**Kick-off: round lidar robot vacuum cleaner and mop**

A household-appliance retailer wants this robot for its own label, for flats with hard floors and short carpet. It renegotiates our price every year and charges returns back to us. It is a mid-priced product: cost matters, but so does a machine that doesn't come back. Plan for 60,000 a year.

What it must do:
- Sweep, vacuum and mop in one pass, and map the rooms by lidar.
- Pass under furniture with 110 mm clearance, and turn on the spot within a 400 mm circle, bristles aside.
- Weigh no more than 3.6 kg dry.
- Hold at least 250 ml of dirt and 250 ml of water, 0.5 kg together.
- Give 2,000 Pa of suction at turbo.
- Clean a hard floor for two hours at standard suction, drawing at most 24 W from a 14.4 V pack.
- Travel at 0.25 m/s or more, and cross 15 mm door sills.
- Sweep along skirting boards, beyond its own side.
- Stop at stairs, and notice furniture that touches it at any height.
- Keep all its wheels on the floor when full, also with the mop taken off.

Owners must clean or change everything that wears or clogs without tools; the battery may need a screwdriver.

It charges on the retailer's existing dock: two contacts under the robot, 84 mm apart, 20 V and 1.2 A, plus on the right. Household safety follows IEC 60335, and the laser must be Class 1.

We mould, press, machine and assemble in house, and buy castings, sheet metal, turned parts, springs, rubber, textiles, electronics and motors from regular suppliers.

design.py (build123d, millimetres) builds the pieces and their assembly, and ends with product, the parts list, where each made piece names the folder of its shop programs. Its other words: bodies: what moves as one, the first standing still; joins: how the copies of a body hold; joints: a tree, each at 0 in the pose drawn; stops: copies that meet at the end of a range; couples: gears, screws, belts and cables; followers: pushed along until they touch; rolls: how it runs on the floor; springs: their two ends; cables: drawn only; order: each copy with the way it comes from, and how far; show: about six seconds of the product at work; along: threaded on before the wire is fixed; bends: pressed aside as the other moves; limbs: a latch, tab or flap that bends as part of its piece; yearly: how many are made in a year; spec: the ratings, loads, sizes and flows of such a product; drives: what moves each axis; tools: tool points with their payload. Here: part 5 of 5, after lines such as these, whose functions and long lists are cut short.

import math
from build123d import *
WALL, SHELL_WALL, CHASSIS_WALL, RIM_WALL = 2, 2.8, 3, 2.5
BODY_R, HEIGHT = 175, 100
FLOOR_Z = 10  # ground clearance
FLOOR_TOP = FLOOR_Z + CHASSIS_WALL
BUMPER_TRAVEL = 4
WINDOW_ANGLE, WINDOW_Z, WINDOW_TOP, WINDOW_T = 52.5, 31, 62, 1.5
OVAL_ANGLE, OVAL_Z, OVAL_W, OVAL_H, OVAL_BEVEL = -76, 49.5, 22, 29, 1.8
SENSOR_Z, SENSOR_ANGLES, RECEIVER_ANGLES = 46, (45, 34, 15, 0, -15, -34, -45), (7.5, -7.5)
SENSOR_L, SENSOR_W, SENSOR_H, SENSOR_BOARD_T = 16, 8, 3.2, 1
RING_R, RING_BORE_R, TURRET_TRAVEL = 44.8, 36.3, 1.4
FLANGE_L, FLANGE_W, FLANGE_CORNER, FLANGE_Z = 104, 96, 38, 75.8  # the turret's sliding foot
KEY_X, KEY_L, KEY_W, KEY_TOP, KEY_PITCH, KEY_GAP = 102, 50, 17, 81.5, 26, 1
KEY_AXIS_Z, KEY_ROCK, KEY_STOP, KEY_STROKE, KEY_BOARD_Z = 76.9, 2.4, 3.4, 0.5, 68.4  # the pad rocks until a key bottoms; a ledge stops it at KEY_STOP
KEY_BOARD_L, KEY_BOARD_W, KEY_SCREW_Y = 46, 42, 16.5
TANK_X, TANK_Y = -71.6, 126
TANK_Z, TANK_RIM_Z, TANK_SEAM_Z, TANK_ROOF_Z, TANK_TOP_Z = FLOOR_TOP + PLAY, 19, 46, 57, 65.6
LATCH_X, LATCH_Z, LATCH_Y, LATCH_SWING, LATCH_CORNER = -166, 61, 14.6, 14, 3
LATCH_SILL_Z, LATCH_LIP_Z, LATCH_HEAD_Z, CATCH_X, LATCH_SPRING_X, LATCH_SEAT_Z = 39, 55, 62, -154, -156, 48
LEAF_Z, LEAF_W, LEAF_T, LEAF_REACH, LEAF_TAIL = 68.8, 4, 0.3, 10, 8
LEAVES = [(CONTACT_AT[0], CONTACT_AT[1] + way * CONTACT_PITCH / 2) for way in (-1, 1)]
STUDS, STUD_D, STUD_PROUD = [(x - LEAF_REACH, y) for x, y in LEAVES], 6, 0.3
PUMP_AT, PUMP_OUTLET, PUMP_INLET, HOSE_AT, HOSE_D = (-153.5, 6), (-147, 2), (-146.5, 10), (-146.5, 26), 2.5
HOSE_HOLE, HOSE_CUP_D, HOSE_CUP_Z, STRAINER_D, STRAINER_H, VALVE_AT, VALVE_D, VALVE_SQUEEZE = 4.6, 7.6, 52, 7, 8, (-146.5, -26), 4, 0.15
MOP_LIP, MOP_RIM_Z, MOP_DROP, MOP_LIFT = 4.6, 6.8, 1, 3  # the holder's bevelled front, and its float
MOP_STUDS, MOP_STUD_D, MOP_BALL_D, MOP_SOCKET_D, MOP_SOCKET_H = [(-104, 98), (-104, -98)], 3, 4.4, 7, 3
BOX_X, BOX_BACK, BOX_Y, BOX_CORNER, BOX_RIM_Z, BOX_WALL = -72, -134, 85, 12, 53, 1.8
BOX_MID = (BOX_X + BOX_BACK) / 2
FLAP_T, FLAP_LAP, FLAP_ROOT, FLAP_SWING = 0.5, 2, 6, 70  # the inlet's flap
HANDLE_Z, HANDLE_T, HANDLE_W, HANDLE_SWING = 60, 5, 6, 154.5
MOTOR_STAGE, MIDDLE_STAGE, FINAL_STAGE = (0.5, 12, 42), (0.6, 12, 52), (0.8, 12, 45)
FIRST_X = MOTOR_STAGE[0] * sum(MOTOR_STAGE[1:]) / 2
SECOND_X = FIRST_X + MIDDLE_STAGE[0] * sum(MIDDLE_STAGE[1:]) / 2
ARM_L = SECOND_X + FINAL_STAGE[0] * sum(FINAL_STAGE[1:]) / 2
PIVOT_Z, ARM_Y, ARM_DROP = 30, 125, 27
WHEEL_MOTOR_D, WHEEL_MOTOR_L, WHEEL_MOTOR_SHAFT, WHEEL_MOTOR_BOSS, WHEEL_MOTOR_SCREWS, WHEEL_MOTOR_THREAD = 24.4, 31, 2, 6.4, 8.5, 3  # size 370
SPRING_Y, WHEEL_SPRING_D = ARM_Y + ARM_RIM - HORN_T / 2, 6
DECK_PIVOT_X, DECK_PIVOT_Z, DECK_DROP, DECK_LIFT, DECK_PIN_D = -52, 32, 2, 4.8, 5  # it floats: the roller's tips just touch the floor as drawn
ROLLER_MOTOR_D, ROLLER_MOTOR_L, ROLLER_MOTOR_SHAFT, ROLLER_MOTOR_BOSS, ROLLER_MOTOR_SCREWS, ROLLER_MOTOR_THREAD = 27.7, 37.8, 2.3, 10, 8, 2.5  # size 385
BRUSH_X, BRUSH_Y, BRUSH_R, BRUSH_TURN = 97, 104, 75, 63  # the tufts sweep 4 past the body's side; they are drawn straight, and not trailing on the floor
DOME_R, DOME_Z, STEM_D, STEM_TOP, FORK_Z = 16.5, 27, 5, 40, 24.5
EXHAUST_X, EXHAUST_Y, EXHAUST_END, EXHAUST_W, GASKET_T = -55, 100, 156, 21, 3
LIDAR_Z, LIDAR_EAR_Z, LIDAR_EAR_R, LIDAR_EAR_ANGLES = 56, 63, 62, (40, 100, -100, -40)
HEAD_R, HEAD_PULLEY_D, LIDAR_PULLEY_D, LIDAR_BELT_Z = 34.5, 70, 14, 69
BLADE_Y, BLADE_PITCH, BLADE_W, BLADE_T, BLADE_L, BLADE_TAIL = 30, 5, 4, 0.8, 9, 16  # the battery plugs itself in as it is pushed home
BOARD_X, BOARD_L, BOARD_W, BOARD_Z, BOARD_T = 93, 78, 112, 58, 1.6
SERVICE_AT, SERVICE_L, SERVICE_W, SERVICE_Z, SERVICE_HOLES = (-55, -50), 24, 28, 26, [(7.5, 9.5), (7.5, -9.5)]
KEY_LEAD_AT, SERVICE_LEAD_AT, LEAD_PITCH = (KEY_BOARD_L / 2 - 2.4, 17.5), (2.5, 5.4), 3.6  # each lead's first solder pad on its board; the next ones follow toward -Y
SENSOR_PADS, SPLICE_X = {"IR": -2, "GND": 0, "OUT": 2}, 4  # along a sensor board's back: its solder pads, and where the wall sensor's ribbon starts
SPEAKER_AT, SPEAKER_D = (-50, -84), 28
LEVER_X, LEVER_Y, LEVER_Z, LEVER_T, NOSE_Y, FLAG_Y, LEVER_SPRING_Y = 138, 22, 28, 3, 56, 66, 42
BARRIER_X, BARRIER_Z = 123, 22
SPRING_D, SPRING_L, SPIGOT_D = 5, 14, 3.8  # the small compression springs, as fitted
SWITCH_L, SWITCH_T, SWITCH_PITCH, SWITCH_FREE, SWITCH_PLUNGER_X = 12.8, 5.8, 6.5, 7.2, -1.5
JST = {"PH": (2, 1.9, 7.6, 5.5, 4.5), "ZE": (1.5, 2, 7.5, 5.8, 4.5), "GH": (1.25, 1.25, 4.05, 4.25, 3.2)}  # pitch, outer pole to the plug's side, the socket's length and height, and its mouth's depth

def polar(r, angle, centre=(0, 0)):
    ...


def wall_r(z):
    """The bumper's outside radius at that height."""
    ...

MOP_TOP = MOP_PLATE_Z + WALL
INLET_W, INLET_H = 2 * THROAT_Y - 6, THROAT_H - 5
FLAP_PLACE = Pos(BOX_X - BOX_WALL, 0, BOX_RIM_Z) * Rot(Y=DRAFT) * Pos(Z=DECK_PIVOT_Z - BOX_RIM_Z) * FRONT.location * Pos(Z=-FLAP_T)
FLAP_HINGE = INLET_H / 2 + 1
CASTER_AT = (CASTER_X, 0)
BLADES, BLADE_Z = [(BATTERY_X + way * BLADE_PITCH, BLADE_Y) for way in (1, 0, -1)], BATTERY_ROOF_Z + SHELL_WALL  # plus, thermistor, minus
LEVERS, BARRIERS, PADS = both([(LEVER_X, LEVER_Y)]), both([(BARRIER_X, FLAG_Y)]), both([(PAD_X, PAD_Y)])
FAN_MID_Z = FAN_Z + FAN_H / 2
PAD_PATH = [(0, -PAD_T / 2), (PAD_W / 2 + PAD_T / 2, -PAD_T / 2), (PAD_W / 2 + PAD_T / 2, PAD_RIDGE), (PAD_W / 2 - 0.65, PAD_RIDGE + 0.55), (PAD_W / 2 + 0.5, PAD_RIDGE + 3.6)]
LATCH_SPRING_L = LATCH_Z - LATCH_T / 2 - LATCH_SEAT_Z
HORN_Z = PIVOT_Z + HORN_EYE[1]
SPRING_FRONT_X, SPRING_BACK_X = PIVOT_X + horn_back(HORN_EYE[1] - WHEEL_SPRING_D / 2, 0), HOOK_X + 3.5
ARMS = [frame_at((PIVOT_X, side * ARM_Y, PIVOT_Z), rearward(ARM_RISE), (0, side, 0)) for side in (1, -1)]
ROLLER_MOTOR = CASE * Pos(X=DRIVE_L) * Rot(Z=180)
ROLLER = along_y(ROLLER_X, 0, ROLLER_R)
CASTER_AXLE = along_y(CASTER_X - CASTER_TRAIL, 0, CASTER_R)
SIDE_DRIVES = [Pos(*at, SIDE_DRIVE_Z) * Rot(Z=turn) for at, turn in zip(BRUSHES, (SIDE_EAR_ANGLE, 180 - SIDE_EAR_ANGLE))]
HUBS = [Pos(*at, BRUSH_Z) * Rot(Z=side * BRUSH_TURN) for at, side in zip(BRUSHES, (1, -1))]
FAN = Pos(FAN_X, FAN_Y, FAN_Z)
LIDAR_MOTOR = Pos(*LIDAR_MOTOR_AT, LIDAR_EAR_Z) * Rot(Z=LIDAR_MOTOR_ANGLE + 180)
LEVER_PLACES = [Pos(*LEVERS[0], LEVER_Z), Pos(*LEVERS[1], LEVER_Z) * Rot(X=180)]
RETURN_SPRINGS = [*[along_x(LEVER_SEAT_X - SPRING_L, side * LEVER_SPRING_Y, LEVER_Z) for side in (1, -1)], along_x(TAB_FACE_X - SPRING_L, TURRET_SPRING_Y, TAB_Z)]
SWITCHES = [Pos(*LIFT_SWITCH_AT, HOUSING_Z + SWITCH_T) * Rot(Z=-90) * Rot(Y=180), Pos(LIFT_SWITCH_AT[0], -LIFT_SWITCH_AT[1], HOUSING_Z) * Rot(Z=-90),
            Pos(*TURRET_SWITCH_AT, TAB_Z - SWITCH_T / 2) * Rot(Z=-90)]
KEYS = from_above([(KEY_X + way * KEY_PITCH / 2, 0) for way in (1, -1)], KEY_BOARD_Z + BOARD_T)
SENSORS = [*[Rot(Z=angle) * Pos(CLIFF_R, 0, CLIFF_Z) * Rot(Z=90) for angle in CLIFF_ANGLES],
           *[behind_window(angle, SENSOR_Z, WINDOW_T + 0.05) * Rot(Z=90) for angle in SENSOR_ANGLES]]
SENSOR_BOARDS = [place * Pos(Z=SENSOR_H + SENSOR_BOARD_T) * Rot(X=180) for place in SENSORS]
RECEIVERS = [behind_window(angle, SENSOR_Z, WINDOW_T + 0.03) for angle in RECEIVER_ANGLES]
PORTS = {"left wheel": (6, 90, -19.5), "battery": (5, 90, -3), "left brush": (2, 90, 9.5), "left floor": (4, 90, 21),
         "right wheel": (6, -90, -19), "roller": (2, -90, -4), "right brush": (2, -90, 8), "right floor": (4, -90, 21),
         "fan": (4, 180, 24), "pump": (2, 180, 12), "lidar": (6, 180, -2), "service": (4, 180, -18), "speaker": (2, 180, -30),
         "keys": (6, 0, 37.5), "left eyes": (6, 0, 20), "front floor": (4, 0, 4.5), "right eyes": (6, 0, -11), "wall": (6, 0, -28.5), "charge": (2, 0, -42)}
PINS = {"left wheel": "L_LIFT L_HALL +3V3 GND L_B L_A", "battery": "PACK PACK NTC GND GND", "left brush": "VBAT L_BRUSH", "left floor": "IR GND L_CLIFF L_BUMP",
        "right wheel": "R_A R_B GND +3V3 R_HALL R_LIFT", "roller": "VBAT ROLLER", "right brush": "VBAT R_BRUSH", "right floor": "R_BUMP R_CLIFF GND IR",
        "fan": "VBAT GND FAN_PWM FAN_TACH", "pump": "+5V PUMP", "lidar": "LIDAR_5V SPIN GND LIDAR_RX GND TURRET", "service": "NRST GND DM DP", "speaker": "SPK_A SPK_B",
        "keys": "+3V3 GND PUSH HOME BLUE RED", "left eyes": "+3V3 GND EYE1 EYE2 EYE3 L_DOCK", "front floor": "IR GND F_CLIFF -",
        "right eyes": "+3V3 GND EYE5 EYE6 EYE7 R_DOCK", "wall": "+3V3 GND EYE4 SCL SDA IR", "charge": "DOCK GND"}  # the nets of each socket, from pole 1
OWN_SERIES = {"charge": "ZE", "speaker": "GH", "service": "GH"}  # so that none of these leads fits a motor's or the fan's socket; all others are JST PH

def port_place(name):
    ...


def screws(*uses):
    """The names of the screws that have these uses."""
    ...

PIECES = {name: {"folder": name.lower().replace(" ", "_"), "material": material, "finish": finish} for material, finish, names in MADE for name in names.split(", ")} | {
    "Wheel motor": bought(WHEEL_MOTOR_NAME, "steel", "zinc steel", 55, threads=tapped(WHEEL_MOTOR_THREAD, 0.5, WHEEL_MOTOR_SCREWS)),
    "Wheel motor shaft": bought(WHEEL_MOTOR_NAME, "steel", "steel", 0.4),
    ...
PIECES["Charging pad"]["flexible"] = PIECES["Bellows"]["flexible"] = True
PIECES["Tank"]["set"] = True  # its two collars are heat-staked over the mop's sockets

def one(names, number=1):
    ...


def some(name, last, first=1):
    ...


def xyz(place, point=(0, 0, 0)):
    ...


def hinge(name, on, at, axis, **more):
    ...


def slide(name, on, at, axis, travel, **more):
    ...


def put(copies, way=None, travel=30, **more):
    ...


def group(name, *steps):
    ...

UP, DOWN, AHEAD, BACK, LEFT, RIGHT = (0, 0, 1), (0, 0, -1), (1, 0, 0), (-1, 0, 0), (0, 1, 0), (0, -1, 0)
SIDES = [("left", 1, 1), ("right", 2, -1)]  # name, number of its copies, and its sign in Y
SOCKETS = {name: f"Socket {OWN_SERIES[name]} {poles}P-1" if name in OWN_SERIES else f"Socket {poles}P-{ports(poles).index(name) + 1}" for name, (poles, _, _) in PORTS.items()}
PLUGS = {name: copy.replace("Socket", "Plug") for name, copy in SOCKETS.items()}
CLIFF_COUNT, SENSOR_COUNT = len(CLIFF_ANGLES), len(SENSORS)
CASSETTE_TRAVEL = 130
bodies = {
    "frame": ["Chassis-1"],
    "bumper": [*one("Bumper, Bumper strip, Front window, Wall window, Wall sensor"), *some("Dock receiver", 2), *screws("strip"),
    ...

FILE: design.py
# The motors' machine screws carry a locking patch
joins = [[f"{a}-1", f"{b}-1", how] for how, pairs in {
    "glue": "Top plate/Upper shell, Front window/Bumper, Wall window/Bumper, Wall sensor/Wall window, Turret lid/Turret cap, Turret window/Turret cap, Speaker/Chassis, "
            "Guard lip/Roller guard, Fan seal/Fan, Inlet gasket/Dust box, Mouth gasket/Suction duct, Exhaust gasket/Fan, Exhaust gasket/Exhaust duct, Felt seal/Gearcase, Bellows/Brush deck, "
            "Inlet flap/Dust box, Box seal/Filter frame, Lid seal/Filter frame",
    "weld": "Tank top/Tank, Throat ramp/Brush deck, Duct lid/Suction duct, Drive plug/Roller tube, Idle plug/Roller tube",  # by ultrasound
    "press": "Fill plug/Tank top, Water pump/Tank, Strainer/Tank, Vent valve/Tank top, Caster stem/Caster fork, Idle pin/Idle plug, Idle bush/Idle cap, Pulley bush/Gearcase, "
             "Pulley pin/Gearcase, Roller pinion/Roller motor shaft, Lidar pulley/Lidar motor shaft",  # plain pins and bushes are also shut in at both ends
    "snap": "Service plug/Chassis, Roller guard/Brush deck, Stem clip/Caster stem, Filter frame/Dust box, Box lid/Filter frame, Caster pin/Caster fork, Hose grommet/Tank top",
    "overmould": "Roller sleeve/Roller tube"}.items() for a, b in (pair.split("/") for pair in pairs.split(", "))]
joins += [[copy, host, how] for copies, host, how in [
    (some("Turret post", 4), "Turret base-1", "press"), (some("Turret post", 4), "Turret cap-1", "press"), (some("Key switch", 2), "Key board-1", "solder"),
    (some("Mop tape", 2), "Mop plate-1", "glue"), (some("Mop tape", 2), "Mop cloth-1", "sew"), (some("Contact stud", 2), "Tank cover-1", "press"),
    (some("Short pin", 2), "Box handle-1", "press"), (some("Bristle strip", 2), "Roller sleeve-1", "glue"), (["Felt seal-2"], "Idle cap-1", "glue"),
    (["Short pin-3"], "Gearcase lid-1", "press"), (some("Mop stud", 2), "Mop plate-1", "press"), (some("Mop socket", 2), "Tank-1", "stake"),
    (some("Charging pad", 2), "Chassis-1", "snap"), (some("Grommet", 3), "Fan-1", "snap"), (some("Dock receiver", 2), "Front window-1", "glue"),
    (some("Sensor housing", CLIFF_COUNT), "Chassis-1", "glue"), (some("Sensor housing", SENSOR_COUNT, CLIFF_COUNT + 1), "Front window-1", "glue"),
    (some("Contact leaf", 2), "Contact block-1", "press"), (SOCKETS.values(), "Main board-1", "solder")] for copy in copies]
joins += [[*one("Sensor board, Sensor housing", k + 1), "glue"] for k in range(SENSOR_COUNT)] + [[PLUGS[name], SOCKETS[name], "press"] for name in PORTS]
joins += [[f"Sensor lens-{k + 1}", f"Sensor housing-{k // 2 + 1}", "glue"] for k in range(2 * SENSOR_COUNT)]

joints = [
    slide("bumper", "frame", (BODY_R, 0, LEVER_Z), BACK, BUMPER_TRAVEL),  # a knock at one side also swings it a little, and works one lever only
    slide("turret", "frame", (0, 0, FLANGE_Z), BACK, TURRET_TRAVEL),
    slide("turret switch", "frame", xyz(SWITCHES[2], (SWITCH_PLUNGER_X, SWITCH_FREE, SWITCH_T / 2)), BACK, 2.1),
    hinge("key pad", "frame", (KEY_X, 0, KEY_AXIS_Z), LEFT, range=[-KEY_ROCK, KEY_ROCK], holds_by="hand"),
    slide("start key", "frame", xyz(KEYS[0], (0, 0, 5)), DOWN, KEY_STROKE), slide("home key", "frame", xyz(KEYS[1], (0, 0, 5)), DOWN, KEY_STROKE),
    slide("cassette", "frame", (TANK_X, 0, TANK_SEAM_Z), BACK, CASSETTE_TRAVEL, comes_out=True, after={"latch": LATCH_SWING}),
    hinge("latch", "cassette", (LATCH_X, 0, LATCH_Z), LEFT, range=[0, LATCH_SWING]),
    slide("mop", "cassette", (*MOP_STUDS[0], TANK_Z), UP, MOP_LIFT) | {"range": [-MOP_DROP, MOP_LIFT], "lifted": True, "holds_by": "load"},  # the floor holds it against its springs
    slide("dust box", "cassette", (BOX_MID, 0, BOX_RIM_Z), UP, 60, comes_out=True, lifts_off=True, after={"latch": LATCH_SWING, "cassette": CASSETTE_TRAVEL}),
    hinge("handle", "dust box", (BOX_MID, 0, HANDLE_Z), LEFT, range=[0, HANDLE_SWING], after={"latch": LATCH_SWING, "cassette": CASSETTE_TRAVEL}),
    hinge("caster", "frame", (*CASTER_AT, FORK_Z), UP, holds_by="load"), hinge("caster roller", "caster", xyz(CASTER_AXLE), LEFT),
    hinge("deck", "frame", (DECK_PIVOT_X, 0, DECK_PIVOT_Z), RIGHT, range=[-DECK_DROP, DECK_LIFT], lifted=True, holds_by="load"),  # its weight presses the roller on the floor
    hinge("roller", "deck", xyz(ROLLER), LEFT),  # its underside sweeps back, toward the throat
    hinge("pulley gear", "deck", xyz(ROLLER_MOTOR, (FIRST_X, 0, 0)), LEFT), hinge("roller rotor", "deck", xyz(ROLLER_MOTOR), LEFT),
    hinge("fan", "frame", xyz(FAN), DOWN), hinge("lidar", "frame", (0, 0, LIDAR_BELT_Z), UP), hinge("lidar rotor", "frame", xyz(LIDAR_MOTOR), UP)]

stops = [{"joint": joint, "at": at, "between": one(between)} for joint, at, between in [
    ("bumper", 0, "Bumper, Chassis"), ("bumper", BUMPER_TRAVEL, "Bumper, Chassis"), ("turret", 0, "Turret base, Upper shell"), ("turret", TURRET_TRAVEL, "Turret base, Upper shell"),
    ("latch", 0, "Latch, Tank cover"), ("latch", LATCH_SWING, "Latch, Tank top"),
    ("handle", 0, "Box handle, Filter frame"), ("handle", HANDLE_SWING, "Box handle, Box lid"), ("deck", -DECK_DROP, "Brush deck, Chassis"),
    ("mop", -MOP_DROP, "Mop stud, Mop socket"), ("mop", MOP_LIFT, "Mop plate, Tank")]]
stops += [{"joint": "deck", "at": DECK_LIFT, "between": ["Brush deck-1", screws("deck stops")[0]]}]

ratio = lambda stage: -stage[2] / stage[1]
couples = [{"follows": "pulley gear", "drive": "roller", "between": one("Pulley gear, Roller pulley"), "belt": "Roller belt-1"},
           {"follows": "roller rotor", "drive": "pulley gear", "ratio": ratio(MOTOR_STAGE), "between": one("Roller pinion, Pulley gear")},
           {"follows": "lidar rotor", "drive": "lidar", "between": one("Lidar pulley, Lidar head"), "belt": "Lidar belt-1"}]

followers = [{"joint": "turret switch", "between": ["Switch plunger-3", "Turret base-1"], "toward": -1},
             {"joint": "start key", "between": ["Key button-1", "Key pad-1"], "toward": -1}, {"joint": "home key", "between": ["Key button-2", "Key pad-1"], "toward": -1}]

springs = [{"copy": "Return spring-3", "from": ["frame", xyz(RETURN_SPRINGS[2])], "to": ["turret", xyz(RETURN_SPRINGS[2], (0, 0, SPRING_L))]},
           {"copy": "Latch spring-1", "from": ["cassette", [LATCH_SPRING_X, 0, LATCH_SEAT_Z]], "to": ["latch", [LATCH_SPRING_X, 0, LATCH_SEAT_Z + LATCH_SPRING_L]]},
           *[{"copy": f"Mop spring-{k + 1}", "from": ["mop", [*at, MOP_TOP]], "to": ["cassette", [*at, TANK_Z]]} for k, at in enumerate(MOP_STUDS)]]

limbs = [{"name": "inlet flap", "of": "Inlet flap-1", "box": [[-INLET_W, -INLET_H, -1], [INLET_W, FLAP_HINGE, 1]], "at": xyz(FLAP_PLACE, (0, FLAP_HINGE, 0)), "axis": list(LEFT), "range": [0, FLAP_SWING]}]

drives = [{"joint": "roller", "by": one("Roller motor, Roller motor shaft"), "rated": 0.05, "peak": 0.14, "speed": 7200, "brake": False},
          {"joint": "fan", "by": one("Fan, Impeller"), "rated": 0.007, "peak": 0.015, "speed": 150000, "brake": False},
          {"joint": "lidar", "by": one("Lidar motor, Lidar motor shaft"), "rated": 0.003, "peak": 0.01, "speed": 1980, "brake": False}]

side_steps = []
for word, k, side in SIDES:
    place, out, inward = ARMS[k - 1], (0, side, 0), (0, -side, 0)
    arm_copy, housing_copy = one(f"{word.title()} arm, {word.title()} housing")
    motor, shaft, pinion_copy, first, second, axle, cover, rim, tread = one("Wheel motor, Wheel motor shaft, Motor pinion, First gear, Second gear, Axle gear, Arm cover, Wheel, Tyre", k)
    pins, tufts, (drive, hexagon_shaft, hub) = some("Gear pin", 2 * k, 2 * k - 1), some("Bristle tuft", 3 * k, 3 * k - 2), one("Side drive, Side drive shaft, Brush hub", k)
    bodies |= {f"{word} arm": [arm_copy, cover, motor, *pins, *one("Axle pin, Axle bush", k), *screws(f"{word} arm", f"{word} motor")],
               f"{word} wheel": [axle, rim, tread, *screws(f"{word} wheel")], f"{word} second gear": [second], f"{word} first gear": [first], f"{word} rotor": [shaft, pinion_copy],
               f"{word} lift switch": [f"Switch plunger-{k}"], f"{word} lever": [f"Bumper lever-{k}"], f"{word} brush": [hexagon_shaft, hub, *tufts]}
    joins += [[a, b, "press"] for a, b in [(pinion_copy, shaft), *[(pin, arm_copy) for pin in pins], (f"Axle pin-{k}", cover), (f"Axle bush-{k}", arm_copy), (rim, axle),
                                           *[(copy, hub) for copy in tufts]]] + [[tread, rim, "overmould"], [hub, hexagon_shaft, "snap"]]
    joints += [hinge(f"{word} arm", "frame", xyz(place), RIGHT, range=[0, ARM_DROP], lifted=True, holds_by="load"),
               *[hinge(f"{word} {name}", f"{word} arm", xyz(place, (x, 0, 0)), LEFT) for name, x in (("wheel", ARM_L), ("second gear", SECOND_X), ("first gear", FIRST_X), ("rotor", 0))],
               slide(f"{word} lift switch", "frame", xyz(SWITCHES[k - 1], (SWITCH_PLUNGER_X, SWITCH_FREE, SWITCH_T / 2)), BACK, 2.1),
               hinge(f"{word} lever", "frame", xyz(LEVER_PLACES[k - 1]), (0, 0, side), range=[0, 8.5]),
               hinge(f"{word} brush", "frame", xyz(HUBS[k - 1]), (0, 0, -side))]
    stops += [{"joint": f"{word} arm", "at": at, "between": [arm_copy, housing_copy]} for at in (0, ARM_DROP)]
    couples += [{"follows": f"{word} {follower}", "drive": f"{word} {driver}", "ratio": ratio(stage), "between": between} for follower, driver, stage, between in (
        ("second gear", "wheel", FINAL_STAGE, [second, axle]), ("first gear", "second gear", MIDDLE_STAGE, [first, second]), ("rotor", "first gear", MOTOR_STAGE, [pinion_copy, first]))]
    followers += [{"joint": f"{word} lift switch", "between": [f"Switch plunger-{k}", arm_copy], "toward": -1},
                  {"joint": f"{word} lever", "between": [f"Bumper lever-{k}", "Bumper-1"], "toward": -1}]
    springs += [{"copy": f"Wheel spring-{k}", "from": ["frame", [SPRING_BACK_X, side * SPRING_Y, HORN_Z]], "to": [f"{word} arm", [SPRING_FRONT_X, side * SPRING_Y, HORN_Z]]},
                {"copy": f"Return spring-{k}", "from": ["frame", xyz(RETURN_SPRINGS[k - 1])], "to": [f"{word} lever", xyz(RETURN_SPRINGS[k - 1], (0, 0, SPRING_L))]}]
    drives += [{"joint": f"{word} wheel", "by": [motor, shaft], "rated": 0.15, "peak": 0.5, "speed": 480, "brake": False},
               {"joint": f"{word} brush", "by": [drive, hexagon_shaft], "rated": 0.03, "peak": 0.1, "speed": 900, "brake": False}]
    side_steps += [
        group(f"{word} wheel", put(rim), put(tread, out)), group(f"{word} cover", put(cover), put(f"Axle pin-{k}", inward)),
        group(f"{word} drive", put(arm_copy), put(f"Axle bush-{k}", inward), put(pins, out), put([motor, shaft], inward, 45), put(screws(f"{word} motor"), out), put(pinion_copy, out),
              put(first, out), put(axle, out), put(second, out), put(f"@{word} cover", out), put(screws(f"{word} arm"), out),
              put(f"@{word} wheel", inward, 50), put(screws(f"{word} wheel"), inward)),
        put(f"@{word} drive", UP, 90), put(housing_copy, UP, 60), put(one("Microswitch, Switch plunger", k), UP), put(screws(f"{word} switch"), UP), put(f"Wheel spring-{k}", UP),
        group(f"{word} lever", put(f"Bumper lever-{k}"), put(f"Return spring-{k}", BACK)), put(f"@{word} lever", UP, 50), put([drive, hexagon_shaft], UP, 70),
        group(f"{word} brush", put(hub), *[put(copy, (*polar(1, side * BRUSH_TURN + 120 * n), 0)) for n, copy in enumerate(tufts)])]

sensor_steps = [group(f"sensor {k}", put(f"Sensor housing-{k}"), put(some("Sensor lens", 2 * k, 2 * k - 1), xyz(Rot(*place.orientation), DOWN), 10),
                      put(f"Sensor board-{k}", xyz(Rot(*place.orientation), UP), 10)) for k, place in enumerate(SENSORS, 1)]
SENSOR_UNITS = [f"@sensor {k + 1}" for k in range(SENSOR_COUNT)]
BUMPER_PORTS = ("left eyes", "right eyes", "wall")

order = [
    put("Chassis-1"), put(some("Charging pad", 2), DOWN), *sensor_steps, *[put(unit, UP, 50) for unit in SENSOR_UNITS[:CLIFF_COUNT]],
    group("caster roller", put("Caster roller-1"), put("Caster pin-1", LEFT)), group("caster", put("Caster fork-1"), put("Caster stem-1", DOWN, 50), put("@caster roller", DOWN)),
    put("@caster", DOWN, 50), put("Stem clip-1", BACK, 10), put([*some("Light barrier", 2), *one("Speaker, Service board")], UP, 60), put("Service plug-1", BACK),
    *side_steps, put(screws("housings", "side drives", "barriers", "levers"), UP, 60), put("Counterweight-1", UP, 50), put(screws("counterweight"), UP),
    group("gearcase lid", put("Gearcase lid-1"), put("Short pin-3", LEFT)),
    group("roller drive", put("Gearcase-1"), put("Pulley bush-1", RIGHT), put("Pulley pin-1", RIGHT), put(one("Roller motor, Roller motor shaft"), LEFT), put(screws("roller motor"), RIGHT),
          put("Roller pinion-1", RIGHT), put("Pulley gear-1", RIGHT), put("Roller pulley-1", RIGHT), put("Roller belt-1", RIGHT),
          put("@gearcase lid", RIGHT), put(screws("gearcase lid"), RIGHT), put("Felt seal-1", LEFT)),
    group("deck", put("Brush deck-1"), put("Throat ramp-1", DOWN), put("Bellows-1", BACK), put("@roller drive", RIGHT, 50), put(screws("gearcase"), RIGHT)),
    put("@deck", UP, 80), put(screws("deck stops"), UP, 50),
    group("blower", put(one("Fan, Impeller")), put(some("Grommet", 3), UP), put("Fan seal-1", UP), put("Exhaust gasket-1", LEFT), put("Exhaust duct-1", LEFT)),
    put("@blower", UP, 70), put(screws("fan"), UP, 50),
    group("duct", put("Suction duct-1"), put("Duct lid-1", UP), put("Mouth gasket-1", BACK)), put("@duct", UP), put(screws("duct"), UP),
    put(["Battery connector-1", *some("Battery blade", len(BLADES))], UP), put(screws("battery connector"), UP),
    group("main board", put("Main board-1"), put(list(SOCKETS.values()), UP)), put("@main board", UP), put(screws("boards"), UP, 60),
    *[put([PLUGS[name] for name in PORTS if PORTS[name][1] == bearing and name not in BUMPER_PORTS], (*polar(1, bearing), 0), 8) for bearing in (90, -90, 180, 0)],
    group("lidar", put(one("Lidar base, Lidar head")), put(one("Lidar motor, Lidar motor shaft"), DOWN), put(screws("lidar motor"), UP), put("Lidar pulley-1", UP), put("Lidar belt-1", UP, 40)),
    group("key board", put("Key board-1"), put(one("Key switch, Key button"), UP), put(one("Key switch, Key button", 2), UP)),
    group("turret", put("Turret base-1"), put(some("Turret post", 4), UP), put("Turret cap-1", UP), put("Turret window-1", AHEAD), put("Turret lid-1", UP)),
    group("top", put("Upper shell-1"), put("Rear band-1", UP, 80), put(one("Microswitch, Switch plunger", 3), DOWN, 40), put(screws("turret switch"), DOWN, 40),
          put("@turret", UP), put("Return spring-3", DOWN, 40),
          put("Key pad-1", UP), put("Top plate-1", UP), put(["@key board"], DOWN, 50), put(["Contact block-1", *some("Contact leaf", 2)], DOWN, 50), put("@lidar", DOWN, 70), put(screws("shell"), DOWN, 70)),
    group("filter frame", put("Filter frame-1"), put("Box seal-1", DOWN), put("Lid seal-1", UP)),
    group("dust box", put("Dust box-1"), put("Inlet gasket-1", AHEAD), put("Inlet flap-1", path=[[-10, 0, 0], [0, 0, 50]]), put("@filter frame", UP), put("Filter mesh-1", UP), put("Filter sponge-1", UP), put(one("HEPA filter, Filter band"), UP),
          put("Box lid-1", UP), put("Box handle-1", UP), put("Short pin-1", LEFT), put("Short pin-2", RIGHT)),
    group("tank top", put("Tank top-1"), put(one("Hose grommet, Vent valve"), UP)),
    group("cassette", put("Tank-1"), put([*some("Mop socket", 2), "Strainer-1"], DOWN), put("Water pump-1", UP, 50), put("@tank top", UP), *[put(copy, UP) for copy in one("Latch spring, Latch, Tank cover, Fill plug")],
          put([*some("Contact stud", 2), *screws("tank cover")], UP), put("@dust box", UP, 60)),
    put("@cassette", BACK, CASSETTE_TRAVEL),
    put("@top", UP, 90, aside={copy: [0.5, 0, 0] for body in ("cassette", "latch", "dust box", "handle") for copy in bodies[body]}),  # with the cassette held fully home
    put(screws("towers"), DOWN, 50),  # the top's leads are plugged in while it is still raised by 70
    put([PLUGS[name] for name in BUMPER_PORTS], AHEAD, 45),  # the bumper's leads go in through the notch in the shell's front
    group("bumper", put("Bumper-1"), put("Front window-1", AHEAD), put("Wall window-1", (*polar(-1, OVAL_ANGLE), 0)), put("Wall sensor-1", (*polar(-1, OVAL_ANGLE), 0)),
          *[put(unit, BACK) for unit in SENSOR_UNITS[CLIFF_COUNT:]], put(some("Dock receiver", 2), BACK)),
    put("@bumper", UP, 90), put("Bumper strip-1", DOWN, 40), put(screws("strip"), DOWN),
    put("Battery-1", DOWN, 60), put("Battery cover-1", DOWN), put(screws("hatch"), DOWN),
    group("idle end", put("Idle cap-1"), put("Idle bush-1", RIGHT), put("Felt seal-2", RIGHT)),
    group("roller", put("Roller tube-1"), put("Roller sleeve-1", LEFT, 170), put(some("Bristle strip", 1), UP), put(some("Bristle strip", 2, 2), DOWN), put("Drive plug-1", RIGHT),
          put("Idle plug-1", LEFT), put("Idle pin-1", LEFT), put("@idle end", LEFT)),
    put("@roller", path=[[0, 4.4, 0], [0, 0, -60]]), group("guard", put("Roller guard-1"), put("Guard lip-1", DOWN)), put("@guard", DOWN, 40),
    group("mop", put("Mop plate-1"), put(some("Mop stud", 2), UP), put(some("Mop spring", 2), UP), put(some("Mop tape", 2), DOWN), put("Mop cloth-1", DOWN)),
    put("@mop", DOWN), put("@left brush", DOWN), put("@right brush", DOWN)]



POWER, SIGNAL, SWITCHED, RETURN = "#b3261e plastic", "#e8e8e8 plastic", "#e0b020 plastic", "#202020 plastic"


def terminal(place, point, way, body="frame"):
    """Where a lead leaves a part, and which way."""
    return body, Vector(xyz(place, point)), (place * Pos(way)).position - place.position


def plug_end(name, nets, over=0, pole=0):
    """At the pole of that net, or midway between neighbouring poles. pole: which of several like ones; over: it shares its crimp, and lies so far above the other core."""
    pins, wanted = PINS[name].split(), nets.split()
    first = [k for k in range(len(pins)) if pins[k:k + len(wanted)] == wanted][pole]
    return terminal(port_place(name), (2.3, (first + (len(wanted) - len(pins)) / 2) * JST[OWN_SERIES.get(name, "PH")][0], 2.75 + over), AHEAD)


def plug_ends(name, nets, over=0):
    return [plug_end(name, net, over) for net in nets.split()]


def sensor_ends(number, body="frame"):
    return [terminal(SENSOR_BOARDS[number], (SENSOR_PADS[net], 0, 0), DOWN, body) for net in ("IR", "GND")]


def course(radius, start, end, first, corners, last):
    """Body, point and direction along a lead that runs straight out of both ends for first and last, and round the corners between them."""
    (start_body, a, out), (end_body, b, back) = start, end
    points, through = [a, a + out * first, *map(Vector, corners), b + back * last, b], [(a, out)]
    for before, corner, after in zip(points, points[1:], points[2:]):
        u, v = (corner - before).normalized(), (after - corner).normalized()
        half = math.radians(u.get_angle(v)) / 2
        cut, sag = radius * math.tan(half), radius / math.cos(half) - radius
        through += [(corner - u * cut, u), (corner + (v - u).normalized() * sag, (u + v).normalized()), (corner + v * cut, v)] if half > 0.1 else [(corner, (u + v).normalized())]
    slack = 3 * (end_body != start_body)  # the last bend hangs free across a joint
    return [(start_body, at, way) for at, way in through[:len(through) - slack]] + [(end_body, b, -back)]


def wire(d, finish, stations):
    return {"d": d, "finish": finish, "through": [[body, [round(x, 2) for x in at], [round(x, 3) for x in way]] for body, at, way in stations]}


def pair(d, finish, stations):
    """A wire from one pole and its black return from the next, side by side."""
    beside, out, back = stations[0][2].cross(Vector(UP)), [], []
    for body, at, way in stations:
        beside = (beside - way * beside.dot(way)).normalized()
        out.append((body, at + beside * (d / 2), way))
        back.append((body, at - beside * (d / 2), way))
    return wire(d, finish, out), wire(d, RETURN, back)


def cores(d, finish, radius, starts, ends, first, corners, last):
    """A wire and its black return, each from its own pole to its own terminal; round the corners the return runs under the wire."""
    return [wire(d, colour, course(radius, start, end, first, [(x, y, z + up) for x, y, z in corners], last))
            for colour, start, end, up in zip((finish, RETURN), starts, ends, (d / 2, -d / 2))]


def ribbon(start, end, places=(SENSOR_PADS["IR"], SENSOR_PADS["GND"]), d=0.6):
    """Supply and return of a ribbon round the inside of the bumper, from those places on the back of the sensor at one bearing to that at another."""
    back = wall_r(SENSOR_Z) - WINDOW_T - SENSOR_H - SENSOR_BOARD_T - 0.05 - d / 2
    count, way = math.ceil(abs(end - start) / 4), math.copysign(90, end - start)
    stations = [(start + (end - start) * k / count, back - 0.75 * (0 < k < count)) for k in range(count + 1)]
    return [wire(d, finish, [("bumper", (*polar(r, angle), SENSOR_Z - down), (*polar(1, angle + way), 0)) for angle, r in stations]) for finish, down in zip((SIGNAL, RETURN), places)]


MOTOR_PLUGS = [terminal(ARMS[k - 1], (-8.6, 0, -WHEEL_MOTOR_L - 5.5), DOWN, f"{word} arm") for word, k, _ in SIDES]
SWITCH_ENDS = [[terminal(place, (0, -5, SWITCH_T / 2 + way * up), RIGHT) for way in (1, -1)] for place, up in zip(SWITCHES, (-1, 1, 1))]
BRUSH_ENDS = [terminal(place, (0, 8, 34.5), UP) for place in SIDE_DRIVES]
BARRIER_ENDS = [[terminal(Pos(*at, BARRIER_Z), (x, 0, 2 * (LEVER_Z - BARRIER_Z)), UP) for x in (8, 6)] for at in BARRIERS]
KEY_ENDS = [terminal(Pos(KEY_X, 0, KEY_BOARD_Z), (KEY_BOARD_L / 2, KEY_LEAD_AT[1] - k * LEAD_PITCH, BOARD_T / 2), AHEAD) for k in (0, 1)]
SERVICE_ENDS = [terminal(Pos(*SERVICE_AT, SERVICE_Z), (SERVICE_LEAD_AT[0], SERVICE_LEAD_AT[1] - k * LEAD_PITCH, BOARD_T), UP) for k in (0, 1)]
LIDAR_ENDS = [terminal(Pos(Z=LIDAR_Z), (26, 0, z), AHEAD) for z in (-1.4, -2.6)]
PAD_ENDS = [terminal(Pos(x, y, FLOOR_Z), (0, math.copysign(PAD_PATH[-1][0], -y), PAD_PATH[-1][1]), UP) for x, y in PADS]
STUD_ENDS = [terminal(Pos(*at, TANK_TOP_Z), (-STUD_D / 4, 0, -3.7), BACK, "cassette") for at in STUDS]
LEAF_ENDS = [terminal(Pos(*at, LEAF_Z), (LEAF_TAIL, 0, -LEAF_T / 2), AHEAD) for at in LEAVES]
PUMP_ENDS = [terminal(Pos(*PUMP_AT, TANK_Z + WALL), (x, 0, 25), UP, "cassette") for x in (-2.5, -5.5)]
BLADE_ENDS = [terminal(Pos(*at, BLADE_Z), (0, BLADE_TAIL, 1.2), LEFT) for at in BLADES]
ENDS = {"roller": terminal(ROLLER_MOTOR, (ROLLER_MOTOR_D / 3, 0, -ROLLER_MOTOR_L - 2.5), DOWN, "deck"),
        "fan": terminal(FAN, (3, -20, -6.5), RIGHT),
        "lidar motor": terminal(LIDAR_MOTOR, (WHEEL_MOTOR_D / 3 + 1.5, 0, -13.8), AHEAD),
        "speaker": terminal(Pos(*SPEAKER_AT, FLOOR_TOP + 1), (9, 0, 3.8), UP),
        "inlet": terminal(Pos(*PUMP_INLET, TANK_Z + WALL), (0, 0, 14), UP, "cassette"), "tank": terminal(Pos(*HOSE_AT, TANK_Z + WALL), (0, 0, STRAINER_H + 4), UP, "cassette")}

# Rails: BAT 14.4 V (12 to 16.8), 3.7 A at most, from the battery through the blade connector, two pins a pole and a 5 A fuse; the third blade is the pack's thermistor;
#   VBAT, from BAT through the main switch, a P-MOSFET that an LTC2954 works. The start key turns it on; held for 3 s, it cuts all drives without the controller. Off, the robot draws 45 uA;
#   DOCK 20 V, 1.2 A, from the two pads to a BQ24650 charger (16.8 V, 0.85 A, 0 to 45 C), which needs no controller and revives a flat pack;
#   5 V, 1.5 A, stepped down from VBAT or DOCK; 3.3 V, 1 A, stepped down from 5 V; IR, 3.3 V pulsed by the controller, which takes off each sensor's dark reading.
# Wheel motors: a DRV8870 bridge each on VBAT, which limits them to 0.59 A (0.5 N m at the wheel); the "wheel" leads also carry the Hall encoder and the lift switch.
# Roller motor (0.8 A, cut off at 2 A) and side brushes (0.15 A): a low-side MOSFET each on VBAT, with a shunt and a diode; "roller" and "brush" leads.
# Fan (1.7 A): VBAT, with speed and tacho lines to its own driver; "fan" lead. Pump (0.1 A): a MOSFET on 5 V; "pump" lead, contact block, studs and two wires.
# Lidar: switched 5 V, a serial line to the Linux module that maps and plans, a MOSFET for its motor, and the turret's switch, all on the "lidar" plug.
# Cliff sensors and bumper barriers: IR and an input each; "floor" leads. Obstacle sensors and dock receivers: "eyes" leads and ribbons, with IR from the "wall" lead.
# Wall sensor: I2C on the "wall" lead. Speaker: a bridge amplifier on 5 V. There are no brakes: a key, a lift switch or a cliff sensor stops the drives through the controller.
# Run time, on a hard floor: fan at 16000 rpm 6.3 W, roller 4.5, wheels 3.5, side brushes 1.7, lidar 1.6, boards and pump 2.9; 20.5 W, so 2 h from 90 % of 46 Wh. At turbo on carpet it is under 1 h.
# The leads to the upper shell and the bumper lie in loops, so that these can be lifted off before they are unplugged.
# Of most leads with more than two cores, only the supply and its return are drawn
cables = [
    *pair(1.3, POWER, course(8.8, plug_end("left wheel", "L_B L_A"), MOTOR_PLUGS[0], 4, [(74.5, 71.5, 56)], 7)),
    *pair(1.3, POWER, course(8.8, plug_end("right wheel", "R_A R_B"), MOTOR_PLUGS[1], 4, [(74.5, -71, 55)], 7)),
    wire(1.6, POWER, course(5.8, plug_end("battery", "PACK PACK"), BLADE_ENDS[0], 10, [], 19)),
    wire(1, SIGNAL, course(5.8, plug_end("battery", "NTC"), BLADE_ENDS[1], 10, [], 19)),  # the pack's thermistor
    wire(1.6, RETURN, course(5.8, plug_end("battery", "GND GND"), BLADE_ENDS[2], 10, [], 19)),
    *cores(1.2, SIGNAL, 7, plug_ends("keys", "+3V3 GND"), KEY_ENDS, 10, [(146, 13, 45), (172, -30, 53)], 17),
    *pair(1.2, POWER, course(7.2, plug_end("roller", "VBAT ROLLER"), ENDS["roller"], 8, [(72, -66, 62.5), (9.5, -40.5, 51.5)], 9)),

    *pair(1.2, POWER, course(8, plug_end("fan", "VBAT GND"), ENDS["fan"], 2, [(-18.5, 36, 42.5)], 8)),
    *cores(1.2, SIGNAL, 6, [plug_end("lidar", "LIDAR_5V", 1.1), plug_end("lidar", "GND")], LIDAR_ENDS, 14, [(34.5, -20.5, 61.5), (62.5, -46.5, 52)], 18),
    *pair(1, POWER, course(5.6, plug_end("lidar", "LIDAR_5V SPIN"), ENDS["lidar motor"], 5, [(37, 10, 51.5), (17, 25, 50.5)], 8)),
    *cores(0.9, SWITCHED, 3.4, [plug_end("lidar", "TURRET"), plug_end("lidar", "GND", pole=-1)], SWITCH_ENDS[2], 12, [(27, -36, 52), (-60.5, -22.5, 53.5)], 5),
    wire(1, POWER, course(4, plug_end("pump", "+5V"), LEAF_ENDS[0], 4, [(45.5, 28, 57), (38, 60, 58), (12, 95, 70), (-63, 95.5, 70.5)], 6)),
    wire(1, RETURN, course(4, plug_end("pump", "PUMP"), LEAF_ENDS[1], 5, [(44, 27, 56), (39.5, 61, 57), (12.5, 97, 70), (-78, 98, 70.5)], 7)),
    *cores(1, SIGNAL, 6, plug_ends("service", "NRST GND"), SERVICE_ENDS, 3, [(25, -26.5, 55)], 7),
    *pair(1, SWITCHED, course(5.6, plug_end("speaker", "SPK_A SPK_B"), ENDS["speaker"], 2, [(-34.5, -71.5, 48)], 3)),
    *cores(0.9, SWITCHED, 4.8, plug_ends("left wheel", "L_LIFT GND"), SWITCH_ENDS[0], 8, [(71, 84, 62), (25.5, 127, 68)], 8),
    *cores(0.9, SWITCHED, 4.8, plug_ends("right wheel", "R_LIFT GND"), SWITCH_ENDS[1], 8, [(71, -84, 62), (25.5, -127, 68)], 8),
    *pair(1, POWER, course(5.6, plug_end("left brush", "VBAT L_BRUSH"), BRUSH_ENDS[0], 2, [], 6)),
    *pair(1, POWER, course(5.6, plug_end("right brush", "VBAT R_BRUSH"), BRUSH_ENDS[1], 2, [], 6)),
    *cores(1, SIGNAL, 5, plug_ends("left floor", "IR GND"), sensor_ends(0), 4.5, [(92, 68, 58), (80, 88, 53), (79, 114, 47)], 13),
    *cores(1, SIGNAL, 5, plug_ends("right floor", "IR GND"), sensor_ends(2), 4.5, [(92, -68, 58), (80, -88, 53), (79, -114, 47)], 13),
    *cores(1, SIGNAL, 5.6, plug_ends("front floor", "IR GND"), sensor_ends(1), 5, [], 2),
    *cores(1, SWITCHED, 5.6, plug_ends("left floor", "IR GND", 1), BARRIER_ENDS[0], 6, [], 7),
    *cores(1, SWITCHED, 5.6, plug_ends("right floor", "IR GND", 1), BARRIER_ENDS[1], 6, [], 12),
    wire(1.2, RETURN, course(4.8, plug_end("charge", "GND"), PAD_ENDS[0], 8, [(125, 30.5, 40), (125, 30.5, 26.6)], 5)),
    wire(1.2, POWER, course(4.8, plug_end("charge", "DOCK"), PAD_ENDS[1], 11, [(125, -30.5, 26.6)], 5)),  # the right pad is plus
    *pair(1, SIGNAL, course(6.4, plug_end("left eyes", "+3V3 GND"), terminal(RECEIVERS[0], (0, 0, 4.2), UP, "bumper"), 9, [(134, -30.5, 10)], 19)),
    *pair(1, SIGNAL, course(6.4, plug_end("right eyes", "+3V3 GND"), terminal(RECEIVERS[1], (0, 0, 4.2), UP, "bumper"), 9, [(134, 30.5, 10)], 19)),
    *cores(1, SIGNAL, 6.4, plug_ends("wall", "IR GND"), sensor_ends(6, "bumper"), 9, [(149, -33.5, 22.5)], 7),
    wire(1, POWER, course(6.4, plug_end("wall", "+3V3"), terminal(SENSOR_BOARDS[6], (SPLICE_X, 0, 0), DOWN, "bumper"), 9, [(149, -35.5, 22.5)], 9)),  # it runs on in the wall sensor's ribbon
    wire(1, POWER, course(3.6, STUD_ENDS[0], PUMP_ENDS[1], 4, [(-138.2, 76, 61.5), (-138.2, -7, 61.5), (-146.5, -7, 61.5), (-146.5, -7, 44.4)], 4.2)),
    wire(1, RETURN, course(3.6, STUD_ENDS[1], PUMP_ENDS[0], 4, [(-126, 90, 61.5), (-139.4, 77, 61.5), (-139.4, -4.5, 61.5), (-146.8, -4.5, 61.5), (-146.8, -4.5, 44.4)], 4.2)),
    wire(HOSE_D, "clear", course(7.9, ENDS["inlet"], ENDS["tank"], 32.9, [], 34.9)),  # the pump's silicone hose
    *[core for side in (1, -1) for start, end in zip(SENSOR_ANGLES[3:0:-1], SENSOR_ANGLES[2::-1]) for core in ribbon(side * start, side * end)],
    *ribbon(0, OVAL_ANGLE, (SPLICE_X - 0.3, SPLICE_X + 0.3))]


def at_work(seconds, roll, **more):
    return {"roll": roll, "left brush": 360 * seconds, "right brush": 360 * seconds, "roller": 480 * seconds, "fan": 720 * seconds, "lidar": 540 * seconds, **more}


product = {
    "name": "Lidar robot vacuum cleaner and mop",
    "yearly": 60000,
    "pieces": PIECES, "bodies": bodies, "joins": joins, "joints": joints, "stops": stops, "couples": couples, "followers": followers, "springs": springs, "limbs": limbs,
    "bends": [["Bellows-1", "Inlet gasket-1"], *[one("Contact leaf, Contact stud", k) for k in (1, 2)],
              *[[tuft, wheel] for k in (1, 2) for tuft in some("Bristle tuft", 3 * k, 3 * k - 2) for wheel in one("Wheel, Tyre", k)]],  # a dropped wheel brushes the tufts aside
    "drives": drives, "cables": cables, "order": order,
    "rolls": {"along": [1, 0, 0], "wheels": [["left wheel", "Tyre-1"], ["right wheel", "Tyre-2"], ["caster roller", "Caster roller-1"]]},
    "tools": [{"on": "Dust box-1", "at": [BOX_MID, 0, DECK_PIVOT_Z], "payload_kg": 0.5}],
    "show": [{"move": {"key pad": KEY_ROCK}, "seconds": 0.3}, {"move": {"key pad": 0}, "seconds": 0.2},
             {"move": at_work(2, 220), "seconds": 2, "steady": True},
             {"move": at_work(2.5, 220, bumper=BUMPER_TRAVEL, deck=DECK_LIFT), "seconds": 0.5, "steady": True},
             {"move": at_work(4, 60, bumper=0, deck=0), "seconds": 1.5, "steady": True},
             {"move": {"latch": LATCH_SWING}, "seconds": 0.3}, {"move": {"cassette": CASSETTE_TRAVEL}, "seconds": 0.9}, {"move": {"handle": 90}, "seconds": 0.5}],
    "spec": {"size": [2 * BODY_R, 2 * BODY_R, HEIGHT], "grams": 3200, "volts": 14.4, "watts": 24, "run_hours": 2,
             "flows": [{"of": "air", "bar": 0.02, "in": [DECK_PIVOT_X + 20, 0, DECK_PIVOT_Z], "out": [EXHAUST_X, EXHAUST_END - 5, FAN_MID_Z], "open": {"inlet flap": FLAP_SWING}}]}}
